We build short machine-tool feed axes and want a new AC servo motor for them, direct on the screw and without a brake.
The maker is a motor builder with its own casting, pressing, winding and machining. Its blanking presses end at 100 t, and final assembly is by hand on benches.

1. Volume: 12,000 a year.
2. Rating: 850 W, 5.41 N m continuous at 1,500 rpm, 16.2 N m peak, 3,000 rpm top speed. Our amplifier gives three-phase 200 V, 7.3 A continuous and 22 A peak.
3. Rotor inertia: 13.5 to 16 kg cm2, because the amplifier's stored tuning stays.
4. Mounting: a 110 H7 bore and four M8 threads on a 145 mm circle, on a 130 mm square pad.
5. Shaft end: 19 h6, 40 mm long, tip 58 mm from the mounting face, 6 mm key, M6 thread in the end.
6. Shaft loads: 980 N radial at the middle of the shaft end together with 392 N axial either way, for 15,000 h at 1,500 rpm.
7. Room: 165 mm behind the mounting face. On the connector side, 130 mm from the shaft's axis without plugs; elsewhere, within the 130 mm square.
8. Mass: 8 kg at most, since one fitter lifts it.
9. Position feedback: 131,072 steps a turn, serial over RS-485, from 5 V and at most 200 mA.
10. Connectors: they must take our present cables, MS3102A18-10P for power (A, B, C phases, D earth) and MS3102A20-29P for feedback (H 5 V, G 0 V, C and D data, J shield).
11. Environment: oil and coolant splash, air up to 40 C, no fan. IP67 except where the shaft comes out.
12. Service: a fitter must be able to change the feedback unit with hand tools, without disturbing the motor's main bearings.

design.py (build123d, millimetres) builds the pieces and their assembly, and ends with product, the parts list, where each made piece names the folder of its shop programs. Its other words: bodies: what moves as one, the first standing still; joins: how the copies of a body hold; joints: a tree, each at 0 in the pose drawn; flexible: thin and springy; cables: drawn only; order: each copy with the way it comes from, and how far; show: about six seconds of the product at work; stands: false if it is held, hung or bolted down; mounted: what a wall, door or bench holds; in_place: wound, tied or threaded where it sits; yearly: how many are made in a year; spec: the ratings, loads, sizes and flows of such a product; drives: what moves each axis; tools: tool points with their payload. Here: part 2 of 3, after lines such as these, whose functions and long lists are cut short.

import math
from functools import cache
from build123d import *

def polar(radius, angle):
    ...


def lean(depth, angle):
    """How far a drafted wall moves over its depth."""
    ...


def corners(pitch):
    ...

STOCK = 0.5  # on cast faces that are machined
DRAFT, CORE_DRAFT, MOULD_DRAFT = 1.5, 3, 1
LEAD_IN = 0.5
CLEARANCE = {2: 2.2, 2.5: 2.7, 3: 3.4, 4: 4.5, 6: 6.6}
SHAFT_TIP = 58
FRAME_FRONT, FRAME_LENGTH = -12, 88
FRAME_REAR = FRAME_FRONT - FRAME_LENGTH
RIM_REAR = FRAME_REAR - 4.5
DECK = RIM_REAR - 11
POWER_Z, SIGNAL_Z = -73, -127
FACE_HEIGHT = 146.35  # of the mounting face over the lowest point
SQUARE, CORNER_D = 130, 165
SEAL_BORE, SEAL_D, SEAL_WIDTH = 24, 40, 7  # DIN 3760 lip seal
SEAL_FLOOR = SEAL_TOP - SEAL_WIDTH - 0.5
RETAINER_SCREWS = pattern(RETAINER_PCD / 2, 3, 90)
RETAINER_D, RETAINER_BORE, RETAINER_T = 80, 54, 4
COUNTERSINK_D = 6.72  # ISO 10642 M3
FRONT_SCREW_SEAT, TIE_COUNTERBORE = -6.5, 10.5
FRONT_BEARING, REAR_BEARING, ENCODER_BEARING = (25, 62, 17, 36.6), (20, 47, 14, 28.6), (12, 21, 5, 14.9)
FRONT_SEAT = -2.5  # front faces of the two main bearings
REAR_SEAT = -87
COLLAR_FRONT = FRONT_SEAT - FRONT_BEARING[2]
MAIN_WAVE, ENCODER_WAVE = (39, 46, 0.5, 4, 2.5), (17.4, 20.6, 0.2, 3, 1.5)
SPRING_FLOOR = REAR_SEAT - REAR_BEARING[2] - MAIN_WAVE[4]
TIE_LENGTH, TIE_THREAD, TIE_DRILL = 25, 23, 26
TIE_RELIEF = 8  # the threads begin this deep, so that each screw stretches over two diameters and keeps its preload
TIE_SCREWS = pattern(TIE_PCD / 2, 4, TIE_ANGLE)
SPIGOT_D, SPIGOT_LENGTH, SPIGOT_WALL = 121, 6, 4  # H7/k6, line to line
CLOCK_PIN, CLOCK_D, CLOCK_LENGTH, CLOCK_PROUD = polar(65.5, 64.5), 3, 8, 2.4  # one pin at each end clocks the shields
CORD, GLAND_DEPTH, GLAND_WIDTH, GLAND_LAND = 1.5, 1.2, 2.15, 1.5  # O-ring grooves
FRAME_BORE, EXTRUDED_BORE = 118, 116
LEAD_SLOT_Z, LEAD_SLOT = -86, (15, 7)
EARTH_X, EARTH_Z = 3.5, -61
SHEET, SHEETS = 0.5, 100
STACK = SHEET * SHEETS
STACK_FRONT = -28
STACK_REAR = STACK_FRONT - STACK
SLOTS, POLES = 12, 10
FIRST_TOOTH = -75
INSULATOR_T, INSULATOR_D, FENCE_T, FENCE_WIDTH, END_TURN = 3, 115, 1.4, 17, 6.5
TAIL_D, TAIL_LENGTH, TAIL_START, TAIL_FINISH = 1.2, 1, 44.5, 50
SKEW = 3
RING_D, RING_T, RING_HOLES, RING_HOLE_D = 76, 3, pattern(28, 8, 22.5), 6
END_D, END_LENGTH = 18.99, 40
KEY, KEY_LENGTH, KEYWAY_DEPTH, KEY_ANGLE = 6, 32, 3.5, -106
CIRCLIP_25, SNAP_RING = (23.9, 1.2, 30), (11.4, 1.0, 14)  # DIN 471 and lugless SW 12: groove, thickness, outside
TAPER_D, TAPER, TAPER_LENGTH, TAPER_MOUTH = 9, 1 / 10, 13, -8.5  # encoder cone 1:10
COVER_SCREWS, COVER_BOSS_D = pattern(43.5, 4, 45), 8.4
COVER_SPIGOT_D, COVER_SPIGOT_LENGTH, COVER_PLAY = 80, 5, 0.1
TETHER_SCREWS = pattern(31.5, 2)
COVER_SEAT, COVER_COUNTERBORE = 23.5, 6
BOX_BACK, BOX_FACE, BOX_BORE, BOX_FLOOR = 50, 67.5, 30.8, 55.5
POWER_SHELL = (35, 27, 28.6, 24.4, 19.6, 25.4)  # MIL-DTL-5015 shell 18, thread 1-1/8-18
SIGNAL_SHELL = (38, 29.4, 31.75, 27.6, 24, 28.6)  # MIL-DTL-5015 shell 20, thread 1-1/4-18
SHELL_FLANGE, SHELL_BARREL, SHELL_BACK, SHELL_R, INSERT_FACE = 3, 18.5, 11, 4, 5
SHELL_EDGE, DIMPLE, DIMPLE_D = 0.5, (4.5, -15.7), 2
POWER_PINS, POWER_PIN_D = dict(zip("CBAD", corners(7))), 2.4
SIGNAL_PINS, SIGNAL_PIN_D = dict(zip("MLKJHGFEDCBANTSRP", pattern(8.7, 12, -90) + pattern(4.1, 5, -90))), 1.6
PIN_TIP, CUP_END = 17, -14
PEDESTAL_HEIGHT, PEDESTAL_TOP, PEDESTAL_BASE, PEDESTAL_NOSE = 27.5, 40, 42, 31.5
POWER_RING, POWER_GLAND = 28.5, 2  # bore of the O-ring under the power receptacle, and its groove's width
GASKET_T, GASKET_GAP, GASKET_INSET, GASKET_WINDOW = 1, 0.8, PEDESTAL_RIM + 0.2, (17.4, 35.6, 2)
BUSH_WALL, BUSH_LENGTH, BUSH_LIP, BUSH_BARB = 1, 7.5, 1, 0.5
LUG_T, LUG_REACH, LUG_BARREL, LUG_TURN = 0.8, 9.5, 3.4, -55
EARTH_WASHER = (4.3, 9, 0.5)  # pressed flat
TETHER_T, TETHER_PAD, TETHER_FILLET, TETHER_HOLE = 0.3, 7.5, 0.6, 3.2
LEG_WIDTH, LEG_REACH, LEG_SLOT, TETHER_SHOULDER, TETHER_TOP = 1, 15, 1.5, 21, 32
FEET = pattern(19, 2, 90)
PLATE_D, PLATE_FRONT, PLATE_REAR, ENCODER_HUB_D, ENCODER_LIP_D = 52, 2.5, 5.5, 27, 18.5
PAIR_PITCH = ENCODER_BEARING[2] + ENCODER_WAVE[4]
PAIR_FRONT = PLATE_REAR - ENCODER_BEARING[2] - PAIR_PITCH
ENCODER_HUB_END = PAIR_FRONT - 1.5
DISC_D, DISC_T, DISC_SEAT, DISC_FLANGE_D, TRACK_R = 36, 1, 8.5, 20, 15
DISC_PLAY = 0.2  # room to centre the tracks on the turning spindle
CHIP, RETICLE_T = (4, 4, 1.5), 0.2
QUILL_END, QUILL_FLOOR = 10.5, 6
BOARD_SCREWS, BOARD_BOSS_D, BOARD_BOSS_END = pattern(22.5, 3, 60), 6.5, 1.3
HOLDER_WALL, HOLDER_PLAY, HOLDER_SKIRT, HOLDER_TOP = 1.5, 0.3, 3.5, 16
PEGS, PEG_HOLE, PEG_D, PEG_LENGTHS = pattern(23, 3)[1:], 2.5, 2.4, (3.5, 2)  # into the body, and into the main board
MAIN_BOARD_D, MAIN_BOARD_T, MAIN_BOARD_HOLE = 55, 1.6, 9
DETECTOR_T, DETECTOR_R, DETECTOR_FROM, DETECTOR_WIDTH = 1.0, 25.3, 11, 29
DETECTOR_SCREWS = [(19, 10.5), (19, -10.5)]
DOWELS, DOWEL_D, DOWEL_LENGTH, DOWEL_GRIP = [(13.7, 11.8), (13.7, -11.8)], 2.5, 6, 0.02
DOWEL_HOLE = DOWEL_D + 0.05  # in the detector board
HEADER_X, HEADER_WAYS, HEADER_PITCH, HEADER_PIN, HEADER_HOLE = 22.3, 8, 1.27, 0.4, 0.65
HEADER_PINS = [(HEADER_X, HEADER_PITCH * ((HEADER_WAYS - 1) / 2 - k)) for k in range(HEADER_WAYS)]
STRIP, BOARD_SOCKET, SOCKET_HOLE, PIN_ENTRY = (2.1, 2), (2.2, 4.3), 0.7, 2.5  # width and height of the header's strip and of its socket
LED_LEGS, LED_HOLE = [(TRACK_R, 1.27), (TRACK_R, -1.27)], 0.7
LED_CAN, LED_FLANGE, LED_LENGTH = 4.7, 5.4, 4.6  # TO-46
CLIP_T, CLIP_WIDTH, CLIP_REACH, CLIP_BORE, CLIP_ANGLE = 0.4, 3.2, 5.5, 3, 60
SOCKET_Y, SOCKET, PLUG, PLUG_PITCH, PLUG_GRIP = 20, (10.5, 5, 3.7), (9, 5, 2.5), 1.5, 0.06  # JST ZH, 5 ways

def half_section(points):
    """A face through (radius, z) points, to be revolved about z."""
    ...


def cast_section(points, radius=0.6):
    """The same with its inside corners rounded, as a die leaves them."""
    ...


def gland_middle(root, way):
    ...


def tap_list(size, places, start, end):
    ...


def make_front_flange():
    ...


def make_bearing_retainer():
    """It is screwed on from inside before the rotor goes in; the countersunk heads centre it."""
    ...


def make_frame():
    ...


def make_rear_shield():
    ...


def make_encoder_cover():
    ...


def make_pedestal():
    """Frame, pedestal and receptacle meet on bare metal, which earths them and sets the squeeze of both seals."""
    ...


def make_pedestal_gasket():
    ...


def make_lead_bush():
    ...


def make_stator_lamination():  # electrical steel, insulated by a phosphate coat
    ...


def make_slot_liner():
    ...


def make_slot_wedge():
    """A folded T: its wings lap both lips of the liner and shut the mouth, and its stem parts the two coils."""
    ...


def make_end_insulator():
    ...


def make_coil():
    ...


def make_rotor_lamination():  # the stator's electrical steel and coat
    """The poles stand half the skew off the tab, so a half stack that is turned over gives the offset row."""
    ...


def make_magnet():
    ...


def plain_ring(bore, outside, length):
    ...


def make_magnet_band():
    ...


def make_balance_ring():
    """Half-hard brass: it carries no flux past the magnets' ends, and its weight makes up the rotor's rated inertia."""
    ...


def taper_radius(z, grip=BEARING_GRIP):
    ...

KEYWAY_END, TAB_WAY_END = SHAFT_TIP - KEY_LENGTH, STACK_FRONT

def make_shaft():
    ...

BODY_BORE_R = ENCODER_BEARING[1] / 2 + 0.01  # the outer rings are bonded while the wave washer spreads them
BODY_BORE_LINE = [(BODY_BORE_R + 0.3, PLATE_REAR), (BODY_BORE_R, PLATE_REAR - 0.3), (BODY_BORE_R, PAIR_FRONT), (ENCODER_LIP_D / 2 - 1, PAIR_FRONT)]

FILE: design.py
@cache
def body_casting():
    rear = PLATE_REAR + STOCK
    with BuildPart() as casting:
        bore = BODY_BORE_R - 0.3
        revolve(cast_section([(bore, rear), (PLATE_D / 2, rear), (PLATE_D / 2 - lean(rear - PLATE_FRONT, CORE_DRAFT), PLATE_FRONT), (ENCODER_HUB_D / 2 + lean(PLATE_FRONT - ENCODER_HUB_END, 2), PLATE_FRONT),
                              (ENCODER_HUB_D / 2, ENCODER_HUB_END), (ENCODER_LIP_D / 2 - 0.1, ENCODER_HUB_END), (ENCODER_LIP_D / 2, PAIR_FRONT + STOCK), (bore - lean(rear - PAIR_FRONT, CORE_DRAFT), PAIR_FRONT + STOCK, 0.3)]), Axis.Z)
        for places, end in ((FEET, TETHER_T), (BOARD_SCREWS, BOARD_BOSS_END)):
            with BuildSketch(Plane.XY.offset(PLATE_FRONT)):
                with Locations(*places):
                    Circle(BOARD_BOSS_D / 2 - 0.1)
            extrude(amount=end - PLATE_FRONT, taper=5)
        # Room for the header's solder joints
        with BuildSketch(Plane.XY.offset(rear)):
            with Locations((HEADER_X, 0)):
                SlotOverall(HEADER_WAYS * HEADER_PITCH + 3, 3.4, rotation=90)
        extrude(amount=-STOCK - 1.3, taper=8, mode=Mode.SUBTRACT)
    return casting.part


@cache
def make_encoder_body():
    with BuildPart() as body:
        add(body_casting())
        revolve(half_section([(0, PLATE_REAR + 1), (PLATE_D, PLATE_REAR + 1), (PLATE_D, PLATE_REAR), *BODY_BORE_LINE, (0, PAIR_FRONT)]), Axis.Z, mode=Mode.SUBTRACT)
        for size, places in ((3, FEET), (2.5, BOARD_SCREWS), (2, DETECTOR_SCREWS), (DOWEL_D - DOWEL_GRIP, DOWELS), (PEG_HOLE, PEGS)):
            with Locations(*places):
                Hole(size / 2)
    return body.part


QUILL_R = ENCODER_BEARING[0] / 2 - 0.015  # bonded inner rings
QUILL_CLIP = (PAIR_FRONT - SNAP_RING[1], PAIR_FRONT + 0.1)  # the preload holds the snap ring on its outer flank
QUILL_FRONT_LINE = [(QUILL_R - 0.3, TAPER_MOUTH), (QUILL_R, TAPER_MOUTH + 0.3), (QUILL_R, PLATE_REAR), (7.2, PLATE_REAR), (7.2, DISC_SEAT - 1.5), (DISC_FLANGE_D / 2, DISC_SEAT - 1.5), (DISC_FLANGE_D / 2, DISC_SEAT)]
QUILL_REAR_LINE = [(ENCODER_BEARING[0] / 2 - 0.3, QUILL_END), (ENCODER_BEARING[0] / 2, QUILL_END - 0.3), (ENCODER_BEARING[0] / 2, DISC_SEAT), (DISC_FLANGE_D / 2, DISC_SEAT)]
QUILL_BORE_LINE = [(TAPER_D / 2 + 0.3, TAPER_MOUTH), (taper_radius(DECK - TAPER_MOUTH - 0.3, 0), TAPER_MOUTH + 0.3), (taper_radius(DECK - QUILL_FLOOR, 0), QUILL_FLOOR)]


@cache
def make_encoder_shaft():
    """Hollow. An M4 screw passes through its M5 thread and draws it onto the motor shaft's cone; an M5 screw jacks it off."""
    with BuildPart() as quill:
        revolve(half_section([*QUILL_FRONT_LINE, *QUILL_REAR_LINE[-2::-1], (5 / 2, QUILL_END), (5 / 2, QUILL_FLOOR), *QUILL_BORE_LINE[::-1]]), Axis.Z)
        floor = SNAP_RING[0] / 2
        revolve(half_section([(floor, QUILL_CLIP[0]), (floor + 1, QUILL_CLIP[0]), (floor + 1, QUILL_CLIP[1]), (floor, QUILL_CLIP[1])]), Axis.Z, mode=Mode.SUBTRACT)
    return quill.part


def make_code_disc():
    """Chrome side toward the reticle. Its tracks are centred within 0.005 under a microscope while the spindle turns, and the glue is then cured by light."""
    return plain_ring(ENCODER_BEARING[0] + DISC_PLAY, DISC_D, DISC_T)


def tether_outlines():
    """The blank, then the middle window, the two windows round the feet and the two slots behind the ears."""
    half, ear, foot = TETHER_PAD / 2, TETHER_SCREWS[0][0], FEET[0][1]
    side, leg = ear - half + LEG_WIDTH, foot - half + LEG_WIDTH
    quarter = [(ear + half, half), (side, half), (side, TETHER_SHOULDER), (LEG_REACH, TETHER_TOP)]
    blank = [*quarter, *[(-x, y) for x, y in quarter[::-1]]]
    window = [(LEG_REACH, foot - half), (-LEG_REACH, foot - half)]
    hook = [(half, foot + half), (half, leg), (LEG_REACH, leg), (LEG_REACH, foot + half + LEG_SLOT)]
    hook += [(-x, y) for x, y in hook[::-1]]
    slot = [(ear - half - LEG_SLOT / 2 + x * LEG_SLOT / 2, y * LEG_REACH) for x, y in corners(2)]
    blank2, window2, hook2, slot2 = [[(-x, -y) for x, y in line] for line in (blank, window, hook, slot)]
    return [blank + blank2, window + window2, hook, hook2, slot, slot2]


@cache
def make_tether():
    """A slotted spring: the feet hang on legs along x and the ears on legs along y. It gives sideways at 150 N/mm and along the shaft, and is stiff against turning."""
    with BuildPart() as tether:
        with BuildSketch() as blank:
            for k, outline in enumerate(tether_outlines()):
                Polygon(*outline, align=None, mode=Mode.SUBTRACT if k else Mode.ADD)
            fillet(blank.vertices(), TETHER_FILLET)
            with Locations(*FEET, *TETHER_SCREWS):
                Circle(TETHER_HOLE / 2, mode=Mode.SUBTRACT)
        extrude(amount=TETHER_T)
    return tether.part


LED_SEAT = HOLDER_TOP - 1


def peg(length):
    """A moulded peg with a lead-in, standing on z = 0."""
    tip = PEG_D / 2 - lean(length, MOULD_DRAFT)
    with BuildPart() as pin:
        revolve(half_section([(0, 0), (PEG_D / 2, 0), (tip, length - LEAD_IN), (tip - LEAD_IN, length), (0, length)]), Axis.Z)
    return pin.part


@cache
def make_led_holder():
    """The ring that keeps dust off the disc, spaces the main board and aims the LED."""
    inner = (PLATE_D + HOLDER_PLAY) / 2
    outer, depth = inner + HOLDER_WALL, HOLDER_TOP - HOLDER_SKIRT
    with BuildPart() as holder:
        revolve(half_section([(inner, HOLDER_SKIRT), (outer, HOLDER_SKIRT), (outer - lean(depth, MOULD_DRAFT), HOLDER_TOP), (inner - lean(depth, MOULD_DRAFT), HOLDER_TOP)]), Axis.Z)
        # Screw and peg columns, tied to the wall
        with BuildSketch(Plane.XY.offset(HOLDER_TOP)):
            with Locations(*BOARD_SCREWS):
                Circle(2.9)
            with Locations(*PEGS):
                Circle(1.9)
            with PolarLocations(inner - 0.6, 5, 60, 300):
                Rectangle(2.6, 1.6)
        extrude(amount=PLATE_REAR - HOLDER_TOP, taper=MOULD_DRAFT)
        # Pegs locate it on the body before the header's pins meet their socket, and the main board on it
        for root, length in ((Location((0, 0, PLATE_REAR), (180, 0, 0)), PEG_LENGTHS[0]), (Pos(0, 0, HOLDER_TOP), PEG_LENGTHS[1])):
            with Locations(*[Pos(x, y) * root for x, y in PEGS]):
                add(peg(length))
        # Bridge and sleeve for the LED
        with BuildSketch(Plane.XY.offset(HOLDER_TOP)):
            with Locations((TRACK_R + 5.5, 0)):
                RectangleRounded(21, 16, 3)
            Circle(inner + 0.5, mode=Mode.INTERSECT)
        extrude(amount=-HOLDER_WALL)
        with BuildSketch(Plane.XY.offset(LED_SEAT)):
            with Locations((TRACK_R, 0)):
                Circle(LED_CAN / 2 + HOLDER_WALL)
        extrude(amount=DISC_SEAT + DISC_T + 1 - LED_SEAT, taper=MOULD_DRAFT)
        with Locations((TRACK_R, 0, HOLDER_TOP)):
            CounterBoreHole((LED_CAN + 0.1) / 2, (LED_FLANGE + 0.3) / 2, HOLDER_TOP - LED_SEAT)
        with BuildSketch(Plane.XY.offset(HOLDER_TOP)):
            with Locations((HEADER_X, 0)):
                RectangleRounded(BOARD_SOCKET[0] + 0.8, HEADER_WAYS * HEADER_PITCH + 1.2, 0.5)
        extrude(amount=-HOLDER_WALL, mode=Mode.SUBTRACT)
        with BuildSketch(Plane.XY.offset(PLATE_REAR)):
            with Locations(*BOARD_SCREWS):
                Circle(CLEARANCE[2.5] / 2 + lean(HOLDER_TOP - PLATE_REAR, 0.6))
        extrude(amount=HOLDER_TOP - PLATE_REAR, taper=0.6, mode=Mode.SUBTRACT)
    return holder.part


@cache
def make_main_board():
    with BuildPart() as board:
        with BuildSketch():
            Circle(MAIN_BOARD_D / 2)
            for d, places in ((MAIN_BOARD_HOLE, [(0, 0)]), (CLEARANCE[2.5], BOARD_SCREWS), (PEG_HOLE, PEGS), (SOCKET_HOLE, HEADER_PINS), (LED_HOLE, LED_LEGS)):
                with Locations(*places):
                    Circle(d / 2, mode=Mode.SUBTRACT)
        extrude(amount=MAIN_BOARD_T)
    return board.part


@cache
def make_detector_board():
    with BuildPart() as board:
        with BuildSketch() as outline:
            with Locations((DETECTOR_FROM, 0)):
                Rectangle(DETECTOR_R, DETECTOR_WIDTH, align=(Align.MIN, Align.CENTER))
            Circle(DETECTOR_R, mode=Mode.INTERSECT)
            for d, places in ((CLEARANCE[2], DETECTOR_SCREWS), (DOWEL_HOLE, DOWELS), (HEADER_HOLE, HEADER_PINS)):
                with Locations(*places):
                    Circle(d / 2, mode=Mode.SUBTRACT)
        extrude(amount=DETECTOR_T)
    return board.part


# ======== Bought parts
@cache
def make_cap_screw(size, length):
    head, key = {3: (5.5, 2.5), 4: (7, 3), 6: (10, 5)}[size]
    with BuildPart() as screw:
        edge = size / 10
        revolve(half_section([(0, -length), (size / 2 - edge, -length), (size / 2, edge - length), (size / 2, 0), (head / 2, 0), (head / 2, size - edge), (head / 2 - edge, size), (0, size)]), Axis.Z)
        with BuildSketch(Plane.XY.offset(size)):
            RegularPolygon(key / 2, 6, major_radius=False)
        extrude(amount=-0.55 * size, mode=Mode.SUBTRACT)
        if size == 6:  # the knurl round the head
            with BuildSketch(Plane.XY.offset(edge)):
                with PolarLocations(head / 2 + 0.1, 30):
                    Rectangle(0.45, 0.45, rotation=45)
            extrude(amount=size, mode=Mode.SUBTRACT)
    return screw.part


@cache
def make_countersunk_screw(length):
    with BuildPart() as screw:
        revolve(half_section([(0, -length), (1.2, -length), (3 / 2, 0.3 - length), (3 / 2, (3 - COUNTERSINK_D) / 2), (COUNTERSINK_D / 2, 0), (0, 0)]), Axis.Z)
        with BuildSketch():
            RegularPolygon(2 / 2, 6, major_radius=False)
        extrude(amount=-1.3, mode=Mode.SUBTRACT)
    return screw.part


@cache
def make_pan_screw(size, length):
    head, height = {2: (4, 1.6), 2.5: (5, 2.1), 3: (5.6, 2.4), 4: (8, 3.1)}[size]
    with BuildPart() as screw:
        edge = size / 10
        revolve(half_section([(0, -length), (size / 2 - edge, -length), (size / 2, edge - length), (size / 2, 0), (head / 2, 0), (head / 2, height), (0, height)]), Axis.Z)
        fillet(screw.faces().sort_by(Axis.Z)[-1].edges(), 0.55 * height)
        for turn in (0, 90):
            with BuildSketch(Plane.XY.offset(height)):
                Rectangle(0.56 * head, 0.14 * head, rotation=turn)
            extrude(amount=-0.6 * height, taper=8, mode=Mode.SUBTRACT)
    return screw.part


@cache
def make_bearing_ring(sizes, outer):
    bore, outside, width, race = sizes
    edge = 0.3 if bore < 15 else 0.8
    seat, gap, way = (outside / 2, race / 2 + 0.1, -1) if outer else (bore / 2, race / 2, 1)
    with BuildPart() as ring:
        revolve(half_section([(gap, 0), (seat + way * edge, 0), (seat, edge), (seat, width - edge), (seat + way * edge, width), (gap, width)]), Axis.Z)
        with Locations((0, 0, width / 2)):  # the balls, cage and seals are drawn as part of the outer ring
            Torus((bore + outside) / 4, 0.145 * (outside - bore) + (0 if outer else 0.02), mode=Mode.ADD if outer else Mode.SUBTRACT)
    return ring.part


@cache
def make_o_ring(seat):
    with BuildPart() as ring:
        Torus((seat - CORD) / 2, CORD / 2)
    return ring.part


def make_oil_seal():
    """Its closed back stands on z = 0, and its sprung lip faces the oil and water outside; grease fills the room between the two lips."""
    r, rim = SEAL_BORE / 2, SEAL_D / 2 + 0.1
    with BuildPart() as seal:
        revolve(half_section([(rim - 0.5, 0), (rim, 0.8), (rim, SEAL_WIDTH), (rim - 1.8, SEAL_WIDTH), (rim - 1.8, 1.6), (r + 2.6, 1.6), (r + 2.6, SEAL_WIDTH - 1), (r + 1, SEAL_WIDTH - 1),
                              (r - 0.2, 5), (r - 0.2, 4.6), (r + 1, 2.2), (r - 0.1, 1.2), (r - 0.1, 0.9), (r + 1.2, 0)]), Axis.Z)
    return seal.part


def make_snap_ring():
    groove, thickness, outside = SNAP_RING
    with BuildPart() as ring:
        add(plain_ring(groove, outside, thickness))
        Box(outside, 1.5, outside, align=(Align.MIN, Align.CENTER, Align.CENTER), mode=Mode.SUBTRACT)
    return ring.part


@cache
def make_spring_pin():
    """As fitted, with its slit closed up."""
    r = CLOCK_D / 2 + 0.02
    with BuildPart() as pin:
        revolve(half_section([(r - 0.6, 0), (r - 0.3, 0), (r, 0.6), (r, CLOCK_LENGTH - 0.6), (r - 0.3, CLOCK_LENGTH), (r - 0.6, CLOCK_LENGTH)]), Axis.Z)
        Box(0.3, CLOCK_D, 2 * CLOCK_LENGTH, align=(Align.CENTER, Align.MIN, Align.CENTER), mode=Mode.SUBTRACT)
    return pin.part


@cache
def make_dowel():
    with BuildPart() as dowel:
        Cylinder(DOWEL_D / 2, DOWEL_LENGTH, align=(Align.CENTER, Align.CENTER, Align.MIN))
        chamfer(dowel.edges().filter_by(GeomType.CIRCLE), DOWEL_D / 10)
    return dowel.part


def make_earth_washer():
    return plain_ring(*EARTH_WASHER)


def make_circlip():
    groove, thickness, outside = CIRCLIP_25
    lug = (outside - groove) / 2
    with BuildPart() as clip:
        with BuildSketch():
            with Locations((-lug / 5, 0)):
                Circle(outside / 2 - lug / 5)
            with Locations(*[(groove / 2 + 0.55 * lug, side * 0.9 * lug) for side in (1, -1)]):
                Circle(0.65 * lug)
                Circle(0.28 * lug, mode=Mode.SUBTRACT)
            Circle(groove / 2, mode=Mode.SUBTRACT)
            Rectangle(outside, 0.7 * lug, align=(Align.MIN, Align.CENTER), mode=Mode.SUBTRACT)
        extrude(amount=thickness)
    return clip.part


def make_wave_spring(sizes):
    """At its fitted height."""
    bore, outside, thickness, waves, height = sizes
    steps = 12 * waves
    with BuildPart() as spring:
        for half in (0, steps // 2):
            sections = []
            for k in range(half, half + steps // 2 + 1):
                z = (height - thickness) * (1 - math.cos(waves * math.tau * k / steps)) / 2
                sections.append(half_section([(bore / 2, z), (outside / 2, z), (outside / 2, z + thickness), (bore / 2, z + thickness)]).rotate(Axis.Z, 360 * k / steps))
            loft(sections, ruled=True)
    return spring.part


def make_key():
    with BuildPart() as key:
        Box(KEY, KEY, KEY_LENGTH, align=(Align.MIN, Align.CENTER, Align.MIN))
        chamfer(key.edges(), 0.3)
    return key.part


def make_shell(sizes, dimple=None):
    flange, pitch, thread, bore, insert, back = sizes
    mouth = SHELL_FLANGE + SHELL_BARREL
    with BuildPart() as shell:
        with BuildSketch():
            RectangleRounded(flange, flange, SHELL_R)
            Circle(back / 2 - 0.5, mode=Mode.SUBTRACT)
            with Locations(*corners(pitch)):
                Circle(3.2 / 2, mode=Mode.SUBTRACT)
        extrude(amount=SHELL_FLANGE)
        fillet(shell.faces().sort_by(Axis.Z)[-1].outer_wire().edges(), SHELL_EDGE)
        if dimple:
            with Locations((*dimple, SHELL_FLANGE)):
                Cone(DIMPLE_D / 4, DIMPLE_D / 2, 0.4, align=(Align.CENTER, Align.CENTER, Align.MAX), mode=Mode.SUBTRACT)
        revolve(half_section([(insert / 2, -SHELL_BACK), (back / 2, -SHELL_BACK), (back / 2, SHELL_FLANGE), (thread / 2, SHELL_FLANGE), (thread / 2, mouth - 0.8), (thread / 2 - 0.8, mouth),
                              (bore / 2 + 0.3, mouth), (bore / 2, mouth - 0.3), (bore / 2, INSERT_FACE), (insert / 2, INSERT_FACE)]), Axis.Z)
        with BuildSketch(Plane.XY.offset(INSERT_FACE)):  # the polarising key
            with Locations((0, -bore / 2)):
                Rectangle(1.8, 2.8)
        extrude(amount=mouth - 1.5 - INSERT_FACE)
    return shell.part


def make_insert(sizes, pins, pin_d, collar=0):
    with BuildPart() as insert:
        with BuildSketch(Plane.XY.offset(-SHELL_BACK)):
            Circle(sizes[4] / 2)
        extrude(amount=SHELL_BACK + INSERT_FACE)
        if collar:
            with Locations(*[(x, y, INSERT_FACE) for x, y in pins.values()]):
                Cylinder(collar / 2, 1.6)
        with Locations(*pins.values()):
            Hole(pin_d / 2)
    return insert.part


@cache
def make_contact(diameter):
    with BuildPart() as contact:
        with BuildSketch(Plane.XY.offset(CUP_END)):
            Circle(diameter / 2)
        extrude(amount=PIN_TIP - CUP_END)
        fillet(contact.edges().sort_by(Axis.Z)[-1], 0.4 * diameter)
    return contact.part


def make_flange_gasket(sizes):
    with BuildPart() as gasket:
        with BuildSketch():
            RectangleRounded(sizes[0], sizes[0], SHELL_R)
            Circle(sizes[5] / 2 + 0.5, mode=Mode.SUBTRACT)
            with Locations(*corners(sizes[1])):
                Circle(CLEARANCE[3] / 2, mode=Mode.SUBTRACT)
        extrude(amount=GASKET_T)
    return gasket.part


def make_earth_lug():
    with BuildPart() as lug:
        with BuildSketch():
            Circle(4)
            Rectangle(LUG_BARREL - 0.4, LUG_REACH, align=(Align.CENTER, Align.MAX))
            Circle(4.3 / 2, mode=Mode.SUBTRACT)
        extrude(amount=LUG_T)
        with BuildSketch(Plane.XZ.offset(LUG_REACH)):
            with Locations((0, LUG_BARREL / 2 + 0.2)):
                Circle(LUG_BARREL / 2)
        extrude(amount=-4.5)
    return lug.part


def make_led():
    """Its flange stands on z = 0; the collimating lens points down."""
    with BuildPart() as led:
        Cylinder(LED_CAN / 2, LED_LENGTH, align=(Align.CENTER, Align.CENTER, Align.MAX))
        fillet(led.edges().sort_by(Axis.Z)[0], 1.2)
        Cylinder(LED_FLANGE / 2, 0.5, align=(Align.CENTER, Align.CENTER, Align.MIN))
        with Locations(*[(0, y) for _, y in LED_LEGS]):
            Cylinder(0.5 / 2, 3.6, align=(Align.CENTER, Align.CENTER, Align.MIN))
    return led.part


def make_photodiode_array():
    with BuildPart() as chip:
        Box(*CHIP, align=(Align.CENTER, Align.CENTER, Align.MIN))
    return chip.part


def make_reticle():
    """The fixed slits, 0.3 under the disc's chrome: a beam of 2 degrees each way blurs the 0.092 pitch by 0.02."""
    with BuildPart() as reticle:
        Box(*CHIP[:2], RETICLE_T, align=(Align.CENTER, Align.CENTER, Align.MIN))
    return reticle.part


def make_header():
    """The strip that stands on the detector board and holds the pins."""
    with BuildPart() as header:
        with BuildSketch():
            Rectangle(STRIP[0], HEADER_WAYS * HEADER_PITCH)
            with GridLocations(0, HEADER_PITCH, 1, HEADER_WAYS):
                Rectangle(HEADER_PIN - 0.02, HEADER_PIN - 0.02, mode=Mode.SUBTRACT)
        extrude(amount=STRIP[1])
    return header.part


@cache
def make_header_pin():
    """Soldered in the detector board; its tapered tip plugs into the main board's socket."""
    with BuildPart() as pin:
        with BuildSketch(Plane.XY.offset(-0.7)):
            Rectangle(HEADER_PIN, HEADER_PIN)
        extrude(amount=HOLDER_TOP - BOARD_SOCKET[1] + PIN_ENTRY - PLATE_REAR + 0.7)
        chamfer(pin.faces().sort_by(Axis.Z)[-1].edges(), 0.12)
    return pin.part


def make_board_socket():
    """It hangs from z = 0, under the main board, with a funnel at each contact."""
    width, height = BOARD_SOCKET
    with BuildPart() as socket:
        Box(width, HEADER_WAYS * HEADER_PITCH + 0.4, height, align=(Align.CENTER, Align.CENTER, Align.MAX))
        for z, size, length, taper, mode in ((0, HEADER_PIN, MAIN_BOARD_T + 0.8, 0, Mode.ADD), (-height, HEADER_PIN - 0.02, height - 0.8, 0, Mode.SUBTRACT), (-height, 1, 0.4, 40, Mode.SUBTRACT)):
            with BuildSketch(Plane.XY.offset(z)):
                with GridLocations(0, HEADER_PITCH, 1, HEADER_WAYS):
                    Rectangle(size, size)
            extrude(amount=length, taper=taper, mode=mode)
    return socket.part


def make_harness_clip():
    """An eye under a board screw, and a sleeved tail that is curled round the wires."""
    with BuildPart() as clip:
        with BuildSketch():
            Circle(2.6)
            Rectangle(CLIP_REACH + 0.5, CLIP_WIDTH, align=(Align.MIN, Align.CENTER))
            Circle(CLEARANCE[2.5] / 2, mode=Mode.SUBTRACT)
        extrude(amount=CLIP_T)
        with BuildSketch(Plane.XZ):
            with Locations((CLIP_REACH, CLIP_BORE / 2 + CLIP_T + 0.05)):
                Circle(CLIP_BORE / 2 + CLIP_T)
                Circle(CLIP_BORE / 2, mode=Mode.SUBTRACT)
                with Locations((0, -0.7)):
                    Rectangle(CLIP_BORE, CLIP_BORE, align=(Align.MAX, Align.MAX), mode=Mode.SUBTRACT)
        extrude(amount=CLIP_WIDTH / 2, both=True)
    return clip.part


def make_socket():
    with BuildPart() as socket:
        Box(*SOCKET, align=(Align.CENTER, Align.CENTER, Align.MIN))
        with Locations((0, 1, SOCKET[2] / 2)):
            Box(PLUG[0] - PLUG_GRIP, *PLUG[1:], mode=Mode.SUBTRACT)
        with Locations((0, 1, SOCKET[2])):  # the polarising slot
            Box(1.2, PLUG[1], 2, mode=Mode.SUBTRACT)
    return socket.part


def make_plug():
    with BuildPart() as plug:
        Box(*PLUG)
        with Locations((0, 0, PLUG[2] / 2)):
            Box(1, PLUG[1], 1)
    return plug.part


# ======== Places
MOTOR = Pos(0, 0, FACE_HEIGHT)
ROTOR = MOTOR * Rot(0, 0, KEY_ANGLE)
OVER = Rot(180, 0, 0)
ENCODER = MOTOR * Pos(0, 0, DECK) * OVER
OUTWARD = Rot(90, 0, 0)
ON_FRAME = MOTOR * Pos(0, -SQUARE / 2, 0) * OUTWARD
LUG = ON_FRAME * Pos(EARTH_X, EARTH_Z) * Rot(0, 0, LUG_TURN)
PEDESTAL = ON_FRAME * Pos(0, POWER_Z)
POWER = PEDESTAL * Pos(0, 0, PEDESTAL_HEIGHT)
SIGNAL = MOTOR * Pos(0, -BOX_FACE - GASKET_GAP, SIGNAL_Z) * OUTWARD
UNDER = Pos(0, 0, -(GASKET_GAP + GASKET_T) / 2)  # a gasket, squeezed by a fifth
TEETH = [MOTOR * Rot(0, 0, FIRST_TOOTH - 360 * k / SLOTS) for k in range(SLOTS)]
STACK_MIDDLE = STACK_FRONT - STACK / 2
BOARD_TOP = HOLDER_TOP + MAIN_BOARD_T
CLIP = Rot(0, 0, CLIP_ANGLE) * Pos(math.hypot(*BOARD_SCREWS[0]), 0, BOARD_TOP)
CHIP_PLACE = ENCODER * Pos(TRACK_R, 0, PLATE_REAR + DETECTOR_T)
PLUG_PLACE = ENCODER * Pos(0, SOCKET_Y + 1, BOARD_TOP + SOCKET[2] / 2)

if __name__ == "__main__":
    assembly = Compound(children=[
        MOTOR * make_front_flange(),  # Front flange-1
        MOTOR * make_frame(),  # Frame-1
        MOTOR * make_rear_shield(),  # Rear shield-1
        ENCODER * make_encoder_cover(),  # Encoder cover-1
        PEDESTAL * make_pedestal(),  # Pedestal-1
        *[MOTOR * Pos(x, y, FRONT_SCREW_SEAT) * make_cap_screw(6, TIE_LENGTH) for x, y in TIE_SCREWS],  # Frame screw
        *[MOTOR * Pos(x, y, RIM_REAR) * OVER * make_cap_screw(6, TIE_LENGTH) for x, y in TIE_SCREWS],  # Frame screw
        *[ENCODER * Pos(x, y, COVER_SEAT) * make_cap_screw(3, 30) for x, y in COVER_SCREWS],  # Cover screw
        MOTOR * Pos(0, 0, gland_middle(FRAME_FRONT, -1)) * make_o_ring(SPIGOT_D),  # Frame seal-1
        MOTOR * Pos(0, 0, gland_middle(FRAME_REAR, 1)) * make_o_ring(SPIGOT_D),  # Frame seal-2
        MOTOR * Pos(0, 0, gland_middle(DECK, -1)) * make_o_ring(COVER_SPIGOT_D),  # Cover seal-1
        MOTOR * Pos(0, 0, SEAL_FLOOR) * make_oil_seal(),  # Oil seal-1
        MOTOR * Pos(0, 0, COLLAR_FRONT - RETAINER_T) * make_bearing_retainer(),  # Bearing retainer-1
        *[MOTOR * Pos(x, y, COLLAR_FRONT - RETAINER_T) * OVER * make_countersunk_screw(10) for x, y in RETAINER_SCREWS],  # Retainer screw
        *[MOTOR * Pos(*CLOCK_PIN, z) * make_spring_pin() for z in (FRAME_FRONT + CLOCK_PROUD - CLOCK_LENGTH, FRAME_REAR - CLOCK_PROUD)],  # Shield pin
        MOTOR * Pos(0, 0, COLLAR_FRONT) * make_bearing_ring(FRONT_BEARING, True),  # Front bearing outer ring-1
        MOTOR * Pos(0, 0, COLLAR_FRONT) * make_bearing_ring(FRONT_BEARING, False),  # Front bearing inner ring-1

        MOTOR * Pos(0, 0, REAR_SEAT - REAR_BEARING[2]) * make_bearing_ring(REAR_BEARING, True),  # Rear bearing outer ring-1
        MOTOR * Pos(0, 0, REAR_SEAT - REAR_BEARING[2]) * make_bearing_ring(REAR_BEARING, False),  # Rear bearing inner ring-1
        MOTOR * Pos(0, 0, SPRING_FLOOR) * make_wave_spring(MAIN_WAVE),  # Wave washer-1
        *[TEETH[0] * Pos(0, 0, STACK_REAR + k * SHEET) * make_stator_lamination() for k in range(SHEETS)],  # Stator lamination
        TEETH[0] * Pos(0, 0, STACK_FRONT) * make_end_insulator(),  # End insulator-1
        TEETH[0] * Pos(0, 0, STACK_REAR) * OVER * make_end_insulator(),  # End insulator-2
        *[tooth * Pos(0, 0, STACK_REAR - INSULATOR_T) * make_slot_liner() for tooth in TEETH],  # Slot liner
        *[tooth * Pos(0, 0, STACK_REAR - INSULATOR_T) * make_slot_wedge() for tooth in TEETH],  # Slot wedge
        *[tooth * Pos(0, 0, STACK_MIDDLE) * make_coil() for tooth in TEETH],  # Coil
        ROTOR * make_shaft(),  # Shaft-1
        ROTOR * Pos(END_D / 2 - KEYWAY_DEPTH, 0, KEYWAY_END) * make_key(),  # Key-1
        ROTOR * Pos(0, 0, FRONT_SEAT) * make_circlip(),  # Shaft circlip-1
        ROTOR * Pos(0, 0, STACK_FRONT) * make_balance_ring(),  # Balance ring-1
        ROTOR * Pos(0, 0, STACK_REAR - RING_T) * make_balance_ring(),  # Balance ring-2
        *[ROTOR * Pos(0, 0, STACK_FRONT - (k + 1) * SHEET) * make_rotor_lamination() for k in range(SHEETS // 2)],  # Rotor lamination
        *[ROTOR * Pos(0, 0, STACK_MIDDLE - k * SHEET) * OVER * make_rotor_lamination() for k in range(SHEETS // 2)],  # Rotor lamination
        *[ROTOR * Rot(0, 0, 360 * k / POLES + SKEW / 2) * Pos(0, 0, STACK_MIDDLE) * make_magnet() for k in range(POLES)],  # Magnet
        *[ROTOR * Rot(0, 0, 360 * k / POLES - SKEW / 2) * Pos(0, 0, STACK_REAR) * make_magnet() for k in range(POLES)],  # Magnet
        ROTOR * Pos(0, 0, STACK_REAR) * make_magnet_band(),  # Magnet band-1
        ENCODER * make_encoder_body(),  # Encoder body-1
        ENCODER * make_encoder_shaft(),  # Encoder shaft-1
        *[ENCODER * Pos(0, 0, PAIR_FRONT + k * PAIR_PITCH) * make_bearing_ring(ENCODER_BEARING, True) for k in (0, 1)],  # Encoder bearing outer ring
        *[ENCODER * Pos(0, 0, PAIR_FRONT + k * PAIR_PITCH) * make_bearing_ring(ENCODER_BEARING, False) for k in (0, 1)],  # Encoder bearing inner ring
        ENCODER * Pos(0, 0, PAIR_FRONT + ENCODER_BEARING[2]) * make_wave_spring(ENCODER_WAVE),  # Encoder wave washer-1
        ENCODER * Pos(0, 0, PAIR_FRONT - SNAP_RING[1]) * make_snap_ring(),  # Encoder circlip-1
        ENCODER * Pos(0, 0, DISC_SEAT) * make_code_disc(),  # Code disc-1
        ENCODER * Pos(0, 0, QUILL_END) * make_cap_screw(4, 16),  # Encoder screw-1
        ENCODER * make_tether(),  # Tether-1
        *[ENCODER * Pos(x, y, 0) * OVER * make_pan_screw(3, 5) for x, y in FEET],  # Tether screw
        *[ENCODER * Pos(x, y, TETHER_T) * make_pan_screw(3, 5) for x, y in TETHER_SCREWS],  # Tether screw
        ENCODER * Pos(0, 0, PLATE_REAR) * make_detector_board(),  # Detector board-1
        *[ENCODER * Pos(x, y, PLATE_REAR + 2 * DETECTOR_T - DOWEL_LENGTH) * make_dowel() for x, y in DOWELS],  # Detector dowel
        CHIP_PLACE * make_photodiode_array(),  # Photodiode array-1
        CHIP_PLACE * Pos(0, 0, CHIP[2]) * make_reticle(),  # Reticle-1
        ENCODER * Pos(HEADER_X, 0, PLATE_REAR + DETECTOR_T) * make_header(),  # Board header-1
        *[ENCODER * Pos(x, y, PLATE_REAR) * make_header_pin() for x, y in HEADER_PINS],  # Header pin
        *[ENCODER * Pos(x, y, PLATE_REAR + DETECTOR_T) * make_pan_screw(2, 4) for x, y in DETECTOR_SCREWS],  # Detector screw
        ENCODER * make_led_holder(),  # LED holder-1
        ENCODER * Pos(TRACK_R, 0, LED_SEAT) * make_led(),  # LED-1
        ENCODER * Pos(0, 0, HOLDER_TOP) * make_main_board(),  # Main board-1
        ENCODER * Pos(HEADER_X, 0, HOLDER_TOP) * make_board_socket(),  # Board socket-1
        ENCODER * CLIP * make_harness_clip(),  # Harness clip-1
        *[ENCODER * Pos(x, y, BOARD_TOP + lift) * make_pan_screw(2.5, 16) for (x, y), lift in zip(BOARD_SCREWS, (CLIP_T, 0, 0))],  # Board screw
        ENCODER * Pos(0, SOCKET_Y, BOARD_TOP) * make_socket(),  # Harness socket-1
        PLUG_PLACE * make_plug(),  # Harness plug-1
        PEDESTAL * Pos(0, 0, GASKET_GAP) * UNDER * make_pedestal_gasket(),  # Pedestal gasket-1
        ON_FRAME * Pos(0, LEAD_SLOT_Z) * make_lead_bush(),  # Lead bush-1
        LUG * make_earth_lug(),  # Earth lug-1
        LUG * Pos(0, 0, LUG_T) * make_earth_washer(),  # Earth washer-1
        LUG * Pos(0, 0, LUG_T + EARTH_WASHER[2]) * make_pan_screw(4, 6),  # Earth screw-1
        POWER * Pos(0, 0, -GLAND_DEPTH / 2) * make_o_ring(POWER_RING + 2 * CORD),  # Power seal-1
        POWER * make_shell(POWER_SHELL, DIMPLE),  # Power receptacle-1
        POWER * make_insert(POWER_SHELL, POWER_PINS, POWER_PIN_D, 5.2),  # Power insert-1
        *[POWER * Pos(x, y) * make_contact(POWER_PIN_D) for x, y in POWER_PINS.values()],  # Power contact
        *[POWER * Pos(x, y, SHELL_FLANGE) * make_pan_screw(3, 35) for x, y in corners(POWER_SHELL[1])],  # Pedestal screw
        SIGNAL * UNDER * make_flange_gasket(SIGNAL_SHELL),  # Signal gasket-1
        SIGNAL * make_shell(SIGNAL_SHELL),  # Signal receptacle-1
        SIGNAL * make_insert(SIGNAL_SHELL, SIGNAL_PINS, SIGNAL_PIN_D),  # Signal insert-1
        *[SIGNAL * Pos(x, y) * make_contact(SIGNAL_PIN_D) for x, y in SIGNAL_PINS.values()],  # Signal contact
        *[SIGNAL * Pos(x, y, SHELL_FLANGE) * make_pan_screw(3, 10) for x, y in corners(SIGNAL_SHELL[1])],  # Receptacle screw
    ])


# ======== Wiring
def way(place, point, heading):
    at = (place * Pos(*point)).position
    toward = ((place * Pos(Vector(point) + Vector(heading))).position - at).normalized()
    return ["stator", [round(v, 2) for v in at], [round(v, 3) for v in toward]]


def round_the_axis(place, radius, angle, z, turn):
    return way(place, (*polar(radius, angle), z), (*polar(turn, angle + 90), 0))


# Each phase's coils in series, as (tooth, sense); the current enters a positive coil at its start.
PHASES = {"U": [(11, 1), (10, -1), (5, -1), (4, 1)], "V": [(0, 1), (1, -1), (6, -1), (7, 1)], "W": [(2, -1), (3, 1), (8, 1), (9, -1)]}
TAIL_Z = STACK_REAR - INSULATOR_T - END_TURN - TAIL_LENGTH
BEND, LEAD_D = 6.5, 1.8
# For each power contact: three points in the pedestal, and the slope at which the lead enters its cup
SERVICE_COILS = {"A": [(11.1, 4.8, 6), (3.2, 12.1, 6), (-6.2, 6.8, 7), (0.5, -0.7)], "B": [(14.2, -5.5, 10), (13.9, 5.2, 9.5), (2.1, 8.6, 7.5), (0, -0.7)],
                 "C": [(-13, 0.4, 7.2), (-9.8, 8.9, 7.8), (-2.6, 10.4, 9.4), (0.3, -0.9)], "D": [(-14.1, 0.4, 5), (-13.3, -6.4, 8), (-4.2, -10, 9.6), (0.4, 0.8)]}
CLIP_HEIGHT = BOARD_TOP + CLIP_T + CLIP_BORE / 2
BUNDLE = [polar(0.85, angle) for angle in (180, 108, -108, 36, -36)]  # the five wires, across and up
# The harness's bundle after the clip: x, y, z, heading and climb
SERVICE_LOOP = [(22, 15.5, 21, -80, 0.1), (16, 8.5, 22.3, -180, 0.1), (7, 14.5, 23, -235, 0), (1.5, 26, 23.2, -265, 0), (0, 41, 16, -270, -0.6)]


def tail(coil, entering):
    """Radius and angle of the tail where the current enters or leaves a coil."""
    tooth, sense = coil
    return TAIL_START if (sense > 0) == entering else TAIL_FINISH, FIRST_TOOTH - 360 * tooth / SLOTS


def jumper(start, end, lane=None, drop=BEND):
    """A sleeved link that arches from one tail to another, the long ones along a lane and at a depth of their own."""
    z = TAIL_Z - drop
    (r0, a0), (r1, a1) = start, end
    turn, rise = math.copysign(1, a1 - a0), math.degrees(BEND / TAIL_START) * 1.1
    steps = round(abs(a1 - a0) / 30)
    along = [round_the_axis(MOTOR, lane, a0 + (a1 - a0) * k / steps, z, turn) for k in range(1, steps)]
    return {"d": 1.6, "finish": "#e8dfc0 plastic", "through": [
        way(MOTOR, (*polar(r0, a0), TAIL_Z), (0, 0, -1)), round_the_axis(MOTOR, r0, a0 + turn * rise, z, turn), *along,
        round_the_axis(MOTOR, r1, a1 - turn * rise, z, turn), way(MOTOR, (*polar(r1, a1), TAIL_Z), (0, 0, 1))]}


def service_coil(start, pin):
    """A turn of spare lead in the pedestal, so that the receptacle lifts out far enough to be soldered."""
    *bends, entry = SERVICE_COILS[pin]
    points = [Vector(p) for p in (start, *bends, (*POWER_PINS[pin], PEDESTAL_HEIGHT + CUP_END))]
    return [*[way(PEDESTAL, b, (c - b).normalized() + (b - a).normalized()) for a, b, c in zip(points, points[1:], points[2:])], way(PEDESTAL, points[-1], (*entry, 1))]


def phase_lead(phase, pin, x, colour, approach):
    """From the phase's first coil, inside the end turns, between two fences, out through the bush and round to its contact."""
    mouth = (x, LEAD_SLOT_Z - POWER_Z + 1.3, BUSH_WALL)
    return {"d": LEAD_D, "finish": colour, "through": [
        way(MOTOR, (*polar(*tail(PHASES[phase][0], True)), TAIL_Z), (0, 0, -1)), *[way(MOTOR, *point) for point in approach],
        way(MOTOR, (0.6 * x, -44, TAIL_Z - 3.5), (0, -1, 0.35)), way(MOTOR, (0.6 * x, -FRAME_BORE / 2 + 1, LEAD_SLOT_Z - 0.9), (0, -1, 0.3)),
        way(PEDESTAL, mouth, (math.copysign(0.3, x), 0.45, 1)), *service_coil(mouth, pin)]}


def earth_lead():
    barrel = Pos(0, -LUG_REACH, LUG_BARREL / 2 + 0.2)
    return {"d": LEAD_D, "finish": "#4c9a2a plastic", "through": [way(LUG * barrel, (0, 0, 0), (0, -1, 0)), *service_coil((PEDESTAL.inverse() * LUG * barrel).position, "D")]}


def harness_wire(k, pin, colour):
    """From the plug through the clip, round a service loop over the main board, and through the duct to its contact. The loop lets the cover lift by 50."""
    (px, py), (across, up) = SIGNAL_PINS[pin], BUNDLE[k]
    loop = [way(ENCODER * Pos(x, y, z) * Rot(0, 0, heading), (0, across, up), (1, 0, climb)) for x, y, z, heading, climb in SERVICE_LOOP]
    return {"d": 0.9, "finish": colour, "through": [
        way(PLUG_PLACE, (PLUG_PITCH * (2 - k), PLUG[1] / 2, 0), (0, 1, 0)), way(ENCODER, (7.5 - 0.5 * k, 27 + 0.9 * k, CLIP_HEIGHT + up), (1, -0.15, 0)),
        way(ENCODER * CLIP, (CLIP_REACH + across, 0, CLIP_HEIGHT - BOARD_TOP + up), (0, -1, 0)), *loop, way(SIGNAL, (px, py, CUP_END), (px / 25, py / 15, 1))]}


def copies(name, first, last=None):
    return [f"{name}-{k}" for k in (range(first, last + 1) if last else range(1, first + 1))]


def put(names, side, travel):
    return {"put": [names] if isinstance(names, str) else names, "from": list(side), "travel": travel}


FRONT, REAR, SIDE = (0, 0, 1), (0, 0, -1), (0, -1, 0)
BLACK = "#1d2127 paint"
YELLOW_ZINC, PLATED = "#c9c08e paint", "#8f8d84 paint"
POWER_UNIT = "power receptacle MS3102A18-10P, 4 contacts 23 A 500 V"
SIGNAL_UNIT = "encoder receptacle MS3102A20-29P, 17 contacts"
HEADER_UNIT = "board stacking pin header 1 x 8, pitch 1.27, 1 A"
FRONT_UNIT = "sealed deep groove ball bearing 6305, 25 x 62 x 17, C 22.5 kN"
STATOR_STACK, ROTOR_STACK = copies("Stator lamination", SHEETS), copies("Rotor lamination", SHEETS)
HALF_CORES = {"front core": ROTOR_STACK[:SHEETS // 2], "rear core": ROTOR_STACK[SHEETS // 2:]}

product = {
    "name": "AC servo motor, 850 W, 130 mm flange",
    "yearly": 12000,
    "pieces": {
        "Front flange": {"folder": "front_flange", "material": "aluminium A380", "finish": BLACK},
        "Frame": {"folder": "frame", "material": "aluminium 6063-T6", "finish": BLACK,
                  "threads": tap_list(6, TIE_SCREWS, FRAME_FRONT - TIE_RELIEF, FRAME_FRONT - TIE_THREAD) + tap_list(6, TIE_SCREWS, FRAME_REAR + TIE_RELIEF, FRAME_REAR + TIE_THREAD)},
        "Rear shield": {"folder": "rear_shield", "material": "aluminium A380", "finish": BLACK},
        "Encoder cover": {"folder": "encoder_cover", "material": "aluminium A380", "finish": BLACK},
        "Pedestal": {"folder": "pedestal", "material": "aluminium A380", "finish": BLACK},
        "Bearing retainer": {"folder": "bearing_retainer", "material": "mild steel S235", "finish": "zinc steel"},
        "Stator lamination": {"folder": "stator_lamination", "material": "electrical steel M400-50A", "finish": "steel"},
        "End insulator": {"folder": "end_insulator", "material": "PBT-GF30 V0", "finish": "#e6e2d6 plastic"},
        "Shaft": {"folder": "shaft", "material": "steel C45", "finish": "steel"},
        "Rotor lamination": {"folder": "rotor_lamination", "material": "electrical steel M400-50A", "finish": "steel"},
        "Balance ring": {"folder": "balance_ring", "material": "brass C260", "finish": "brass"},
        "Encoder body": {"folder": "encoder_body", "material": "aluminium A380", "finish": "aluminium"},
        "Encoder shaft": {"folder": "encoder_shaft", "material": "stainless steel 303", "finish": "stainless steel"},
        "Tether": {"folder": "tether", "material": "stainless spring steel 301", "finish": "stainless steel"},
        "LED holder": {"folder": "led_holder", "material": "PBT-GF30", "finish": "black plastic"},
        "Main board": {"folder": "main_board", "material": "FR4", "finish": "green plastic"},
        "Detector board": {"folder": "detector_board", "material": "FR4", "finish": "green plastic"},
        "Pedestal gasket": {"folder": "pedestal_gasket", "material": "rubber NBR", "finish": "black rubber"},
        "Lead bush": {"folder": "lead_bush", "material": "rubber NBR", "finish": "black rubber"},
        "Coil": {"bought": "enamelled copper winding wire 1.12 mm, class F, 29 turns, 7.3 A", "material": "copper", "finish": "copper", "grams": 39},
        "Slot liner": {"bought": "aramid and polyester slot insulation NMN 0.25, class F, cut and creased", "material": "aramid paper", "finish": "#f2eee0 plastic", "grams": 0.6},
        "Slot wedge": {"bought": "aramid slot wedge with phase separator, 0.35, class F, cut and folded", "material": "aramid paper", "finish": "#e0d6b4 plastic", "grams": 0.6},
        "Magnet": {"bought": "NdFeB arc magnet N38SH, 21 x 25 x 4, nickel-plated", "material": "neodymium", "finish": "nickel", "grams": 12.6},
        "Magnet band": {"bought": "aramid banding tape, wetted with epoxy", "material": "aramid", "finish": "#c9b04a plastic", "grams": 5},
        # All four bearings are sealed and greased for life
        "Front bearing outer ring": {"bought": FRONT_UNIT, "material": "bearing steel 100Cr6", "finish": "steel", "grams": 170},
        "Front bearing inner ring": {"bought": FRONT_UNIT, "material": "bearing steel 100Cr6", "finish": "steel", "grams": 60},
        "Rear bearing outer ring": {"bought": "BEARING 6204"},
        "Rear bearing inner ring": {"bought": "BEARING 6204"},
        "Encoder bearing outer ring": {"bought": "BEARING 6801"},
        "Encoder bearing inner ring": {"bought": "BEARING 6801"},
        "Wave washer": {"bought": "wave spring washer 39 x 46 x 0.5 for a 47 bearing, four waves, free height 3.6, 160 N at 2.5", "material": "spring steel", "finish": "blackened steel", "grams": 1.9, "flexible": True},
        "Encoder wave washer": {"bought": "wave spring washer 17.4 x 20.6 x 0.2 for a 21 bearing, three waves, free height 2.4, 14 N at 1.5", "material": "spring steel", "finish": "blackened steel", "grams": 0.15, "flexible": True},
        "Shaft circlip": {"bought": "circlip DIN 471 25 x 1.2", "material": "spring steel", "finish": "blackened steel", "grams": 1.9, "flexible": True},
        "Encoder circlip": {"bought": "lugless snap ring SW 12, 1.3 x 1", "material": "spring steel", "finish": "blackened steel", "grams": 0.4, "flexible": True},
        "Oil seal": {"bought": "rotary shaft lip seal DIN 3760 AS 24 x 40 x 7", "material": "rubber NBR", "finish": "black rubber", "grams": 8},
        "Frame seal": {"bought": "ORING 118x1.5", "material": "rubber NBR"},
        "Cover seal": {"bought": "ORING 77x1.5", "material": "rubber NBR"},
        "Key": {"bought": "parallel key DIN 6885 B 6 x 6 x 32", "material": "steel C45", "finish": "steel", "grams": 9},
        "Code disc": {"bought": "chromed glass code disc 36 x 12 x 1, 1024 lines with index and commutation tracks", "material": "glass", "finish": "clear", "grams": 2.3},
        "LED": {"bought": "point-source infrared LED for encoders, TO-46 with collimating lens, beam +-2 degrees, 850 nm, 20 mA", "material": "glass", "finish": "clear", "grams": 0.3},
        "Reticle": {"bought": "chromed glass reticle 4 x 4 x 0.2, four-phase slits for 1024 lines", "material": "glass", "finish": "clear", "grams": 0.01},
        "Photodiode array": {"bought": "photodiode array with amplifiers, optical DFN-8 4 x 4, 3.3 V 10 mA", "material": "epoxy", "finish": "black plastic", "grams": 0.05},
        "Board header": {"bought": HEADER_UNIT, "material": "PA6", "finish": "black plastic", "grams": 0.05},
        "Header pin": {"bought": HEADER_UNIT, "material": "brass", "finish": "brass", "grams": 0.013},
        "Board socket": {"bought": "pin socket 1 x 8, pitch 1.27, 4.3 high, 1 A", "material": "PA6", "finish": "black plastic", "grams": 0.2},
        "Harness clip": {"bought": "screw-down wire clip for a 3 mm bundle, sleeved", "material": "mild steel S235", "finish": "black plastic", "grams": 0.2},
        "Harness socket": {"bought": "socket JST S5B-ZR-SM4A, 5 ways, 1 A", "material": "PA6", "finish": "white plastic", "grams": 0.3},
        "Harness plug": {"bought": "plug JST ZHR-5, 5 ways, 1 A", "material": "PA6", "finish": "white plastic", "grams": 0.2},
        "Power receptacle": {"bought": POWER_UNIT, "material": "aluminium", "finish": PLATED, "grams": 23},
        "Power insert": {"bought": POWER_UNIT, "material": "bakelite", "finish": "black plastic", "grams": 7},
        "Power contact": {"bought": POWER_UNIT, "material": "brass", "finish": "nickel", "grams": 1},
        "Signal receptacle": {"bought": SIGNAL_UNIT, "material": "aluminium", "finish": PLATED, "grams": 27},
        "Signal insert": {"bought": SIGNAL_UNIT, "material": "PBT-GF30", "finish": "white plastic", "grams": 10},
        "Signal contact": {"bought": SIGNAL_UNIT, "material": "brass", "finish": "nickel", "grams": 0.45},
        "Power seal": {"bought": "ORING 28.5x1.5", "material": "rubber NBR"},
        "Signal gasket": {"bought": "flange gasket for MIL-DTL-5015 shell 20, 1 mm", "material": "rubber NBR", "finish": "black rubber", "grams": 1},
        "Earth lug": {"bought": "crimp ring terminal R1.25-4, earth", "material": "copper", "finish": "tin", "grams": 0.7},
        "Earth washer": {"bought": "DIN137 M4"},
        "Shield pin": {"bought": "spring pin ISO 8752 3 x 8", "material": "spring steel", "finish": "blackened steel", "grams": 0.3},
        "Detector dowel": {"bought": "ISO2338 2.5x6"},
        # All screws but the earth screw go in with thread-locking compound
        "Frame screw": {"bought": f"ISO4762 M6x{TIE_LENGTH}", "finish": YELLOW_ZINC},
        "Retainer screw": {"bought": "ISO10642 M3x10"},
        "Cover screw": {"bought": "ISO4762 M3x30", "finish": YELLOW_ZINC},
        "Encoder screw": {"bought": "ISO4762 M4x16"},
        "Pedestal screw": {"bought": "ISO7045 M3x35", "finish": YELLOW_ZINC},
        "Receptacle screw": {"bought": "ISO7045 M3x10", "finish": YELLOW_ZINC},
        "Earth screw": {"bought": "ISO7045 M4x6"},
        "Tether screw": {"bought": "ISO7045 M3x5"},
        "Board screw": {"bought": "ISO7045 M2.5x16"},
        "Detector screw": {"bought": "ISO7045 M2x4"},
    },
    "bodies": {
        "stator": ["Front flange-1"],
        "rotor": ["Shaft-1", "Key-1", "Shaft circlip-1", "Front bearing inner ring-1", "Rear bearing inner ring-1", *copies("Balance ring", 2), *ROTOR_STACK, *copies("Magnet", 2 * POLES),
                  "Magnet band-1", "Encoder shaft-1", *copies("Encoder bearing inner ring", 2), "Encoder circlip-1", "Code disc-1", "Encoder screw-1"],
    },
    "joins": [
        *[[a, b, "weld"] for a, b in zip(STATOR_STACK, STATOR_STACK[1:])],  # by laser, sunk in the six grooves
        # The frame is shrunk on hot
        *[[sheet, "Frame-1", "press"] for sheet in STATOR_STACK],
        # Each half core is stacked on a mandrel and bonded. Cores and rings are pressed over the shaft's knurl; the tabs clock the cores and back it up
        *[[a, b, "glue"] for sheets in HALF_CORES.values() for a, b in zip(sheets, sheets[1:])],
        *[[sheet, "Shaft-1", "press"] for sheet in ROTOR_STACK],
        *[[ring, "Shaft-1", "press"] for ring in copies("Balance ring", 2)],
        # Each magnet is bonded to its whole half of the stack, and the epoxy-wetted band to every magnet
        *[[magnet, ROTOR_STACK[SHEETS // 4 + k // POLES * SHEETS // 2], "glue"] for k, magnet in enumerate(copies("Magnet", 2 * POLES))],
        ["Magnet band-1", "Magnet-1", "tie"],
        # The varnish bonds coils, liners, wedges and insulators
        *[[wedge, liner, "glue"] for wedge, liner in zip(copies("Slot wedge", SLOTS), copies("Slot liner", SLOTS))],
        *[[coil, other, "glue"] for coil, liner in zip(copies("Coil", SLOTS), copies("Slot liner", SLOTS)) for other in (liner, "End insulator-1")],
        ["Front bearing inner ring-1", "Shaft-1", "press"],
        ["Rear bearing inner ring-1", "Shaft-1", "press"],
        ["Key-1", "Shaft-1", "press"],
        ["Shaft circlip-1", "Shaft-1", "snap"],
        ["Oil seal-1", "Front flange-1", "press"],
        *[[pin, "Frame-1", "press"] for pin in copies("Shield pin", 2)],
        ["Lead bush-1", "Frame-1", "snap"],
        *[[ring, "Encoder shaft-1", "glue"] for ring in copies("Encoder bearing inner ring", 2)],
        *[[ring, "Encoder body-1", "glue"] for ring in copies("Encoder bearing outer ring", 2)],
        ["Encoder shaft-1", "Shaft-1", "press"],  # a cone seat that the central screw draws tight and that can be released
        ["Encoder circlip-1", "Encoder shaft-1", "snap"],
        ["Code disc-1", "Encoder shaft-1", "glue"],
        ["Photodiode array-1", "Detector board-1", "solder"],
        ["Reticle-1", "Photodiode array-1", "glue"],
        *[[dowel, "Encoder body-1", "press"] for dowel in copies("Detector dowel", 2)],
        *[[pin, other, "press"] for pin in copies("Header pin", HEADER_WAYS) for other in ("Board header-1", "Board socket-1")],
        *[[pin, "Detector board-1", "solder"] for pin in copies("Header pin", HEADER_WAYS)],
        ["Board socket-1", "Main board-1", "solder"],
        ["LED-1", "Main board-1", "solder"],
        ["Harness socket-1", "Main board-1", "solder"],
        ["Harness plug-1", "Harness socket-1", "press"],  # a keyed plug with a friction lock
    ],
    "joints": [{"name": "shaft", "type": "hinge", "on": "stator", "moves": "rotor", "at": [0, 0, FACE_HEIGHT], "axis": [0, 0, 1]}],
    # 116 turns a phase and 0.71 mWb a pole, with the magnets at 80 C, give 5.8 N m at 7.3 A and 16.7 N m at 22 A; 3,000 rpm then takes 186 V
    "drives": [{"joint": "shaft", "by": ["Coil-1", "Magnet-1"], "rated": 5.41, "peak": 16.2, "speed": 18000, "brake": False}],
    "tools": [{"on": "Shaft-1", "at": [0, 0, FACE_HEIGHT + SHAFT_TIP], "payload_kg": 40}],
    # Power: from the amplifier, three-phase 200 V, 7.3 A rated and 22 A peak. Contacts A, B and C feed phases U, V and W by 1.25 mm2 ETFE leads; D is earth, on a screw of its own.
    # The pedestal, the power shell and both shields are bonded to the frame through their bare joint faces.
    # Encoder: from the amplifier, 5 V 0.15 A. Contacts H (5 V), G (0 V), C and D (RS-485 pair) and J (shield) reach the main board's socket, where a TVS array clamps the pair.
    # 3.3 V, 80 mA, from the main board's regulator: processor, transceiver, LED.
    # The power stage, the fuses, the overload trip, the contactor and the stop circuit are in the amplifier's cabinet; this type has no brake and no fan.
    "cables": [
        phase_lead("U", "A", 3.5, "red plastic", [((25, -32.5, -95.5), (-1, -0.1, 0)), ((11.5, -35, -96), (-1, 0, 0))]),
        phase_lead("V", "B", 0, "white plastic", [((12.8, -37, -94), (0, 1, 0)), ((6.4, -30.5, -92.8), (-1, 0, 0)), ((0, -37, -93), (0, -1, 0))]),
        phase_lead("W", "C", -3.5, "black plastic", [((-28.5, -35, -95), (1, 0, 0)), ((-11.5, -35, -94), (1, 0, 0))]),
        earth_lead(),
        *[jumper(tail(coils[k], False), tail(coils[k + 1], True)) for coils in PHASES.values() for k in (0, 2)],
        *[jumper(tail(coils[1], False), tail(coils[2], True), *lane) for coils, lane in zip(PHASES.values(), ((34, 6.5), (39, 8.5), (36.5, 10.5)))],
        *[jumper(tail(PHASES[phase][-1], False), tail(PHASES["V"][-1], False), 53.5, drop) for phase, drop in (("U", 10.5), ("W", 8.5))],  # the star point
        *[harness_wire(k, pin, f"{colour} plastic") for k, (pin, colour) in enumerate(zip("HGCDJ", ("red", "black", "blue", "white", "green")))],
    ],
    "order": [
        {"group": "wound core", "steps": [
            {"put": STATOR_STACK[:1]}, *[put(sheet, FRONT, 1) for sheet in STATOR_STACK[1:]],
            put("End insulator-1", FRONT, 10), put("End insulator-2", REAR, 10), put(copies("Slot liner", SLOTS), FRONT, 65),
            {"put": copies("Coil", SLOTS), "in_place": "wound"}, put(copies("Slot wedge", SLOTS), FRONT, 65)]},
        {"group": "framed stator", "steps": [
            {"put": ["Frame-1"]}, put("@wound core", FRONT, 85), put("Shield pin-1", FRONT, 10), put("Shield pin-2", REAR, 10), put("Lead bush-1", SIDE, 14),
            put("Earth lug-1", SIDE, 10), put("Earth washer-1", SIDE, 10), put("Earth screw-1", SIDE, 12)]},
        *[{"group": core, "steps": [{"put": sheets[:1]}, *[put(sheet, REAR, 1) for sheet in sheets[1:]]]} for core, sheets in HALF_CORES.items()],
        {"group": "rotor set", "steps": [
            {"put": ["Shaft-1"]}, put("Balance ring-1", REAR, 100), put("@front core", REAR, 100), put("@rear core", REAR, 75), put("Balance ring-2", REAR, 50),
            *[put(magnet, (*polar(1, KEY_ANGLE + 360 * k / POLES + (SKEW if k < POLES else -SKEW) / 2), 0), 10) for k, magnet in enumerate(copies("Magnet", 2 * POLES))],
            {"put": ["Magnet band-1"], "in_place": "wound"}, put(["Rear bearing outer ring-1", "Rear bearing inner ring-1"], REAR, 40)]},
        {"group": "closed shield", "steps": [{"put": ["Rear shield-1"]}, put("Frame seal-2", FRONT, 15), put("Cover seal-1", REAR, 10), put("Wave washer-1", FRONT, 25)]},
        {"group": "detector", "steps": [
            {"put": ["Detector board-1"]}, put("Photodiode array-1", REAR, 5), put(["Board header-1", *copies("Header pin", HEADER_WAYS)], REAR, 5), put("Reticle-1", REAR, 10)]},
        {"group": "processor", "steps": [{"put": ["Main board-1"]}, put("Harness socket-1", REAR, 5), put("Board socket-1", FRONT, 8)]},
        # The LED is soldered while its sleeve aims it, away from the disc
        {"group": "light unit", "steps": [{"put": ["LED holder-1"]}, put("LED-1", REAR, 10), put("@processor", REAR, 10)]},
        {"group": "spindle", "steps": [
            {"put": ["Encoder shaft-1"]}, put(["Encoder bearing outer ring-2", "Encoder bearing inner ring-2"], FRONT, 18), put("Encoder wave washer-1", FRONT, 12),
            put(["Encoder bearing outer ring-1", "Encoder bearing inner ring-1"], FRONT, 12), put("Encoder circlip-1", FRONT, 8)]},
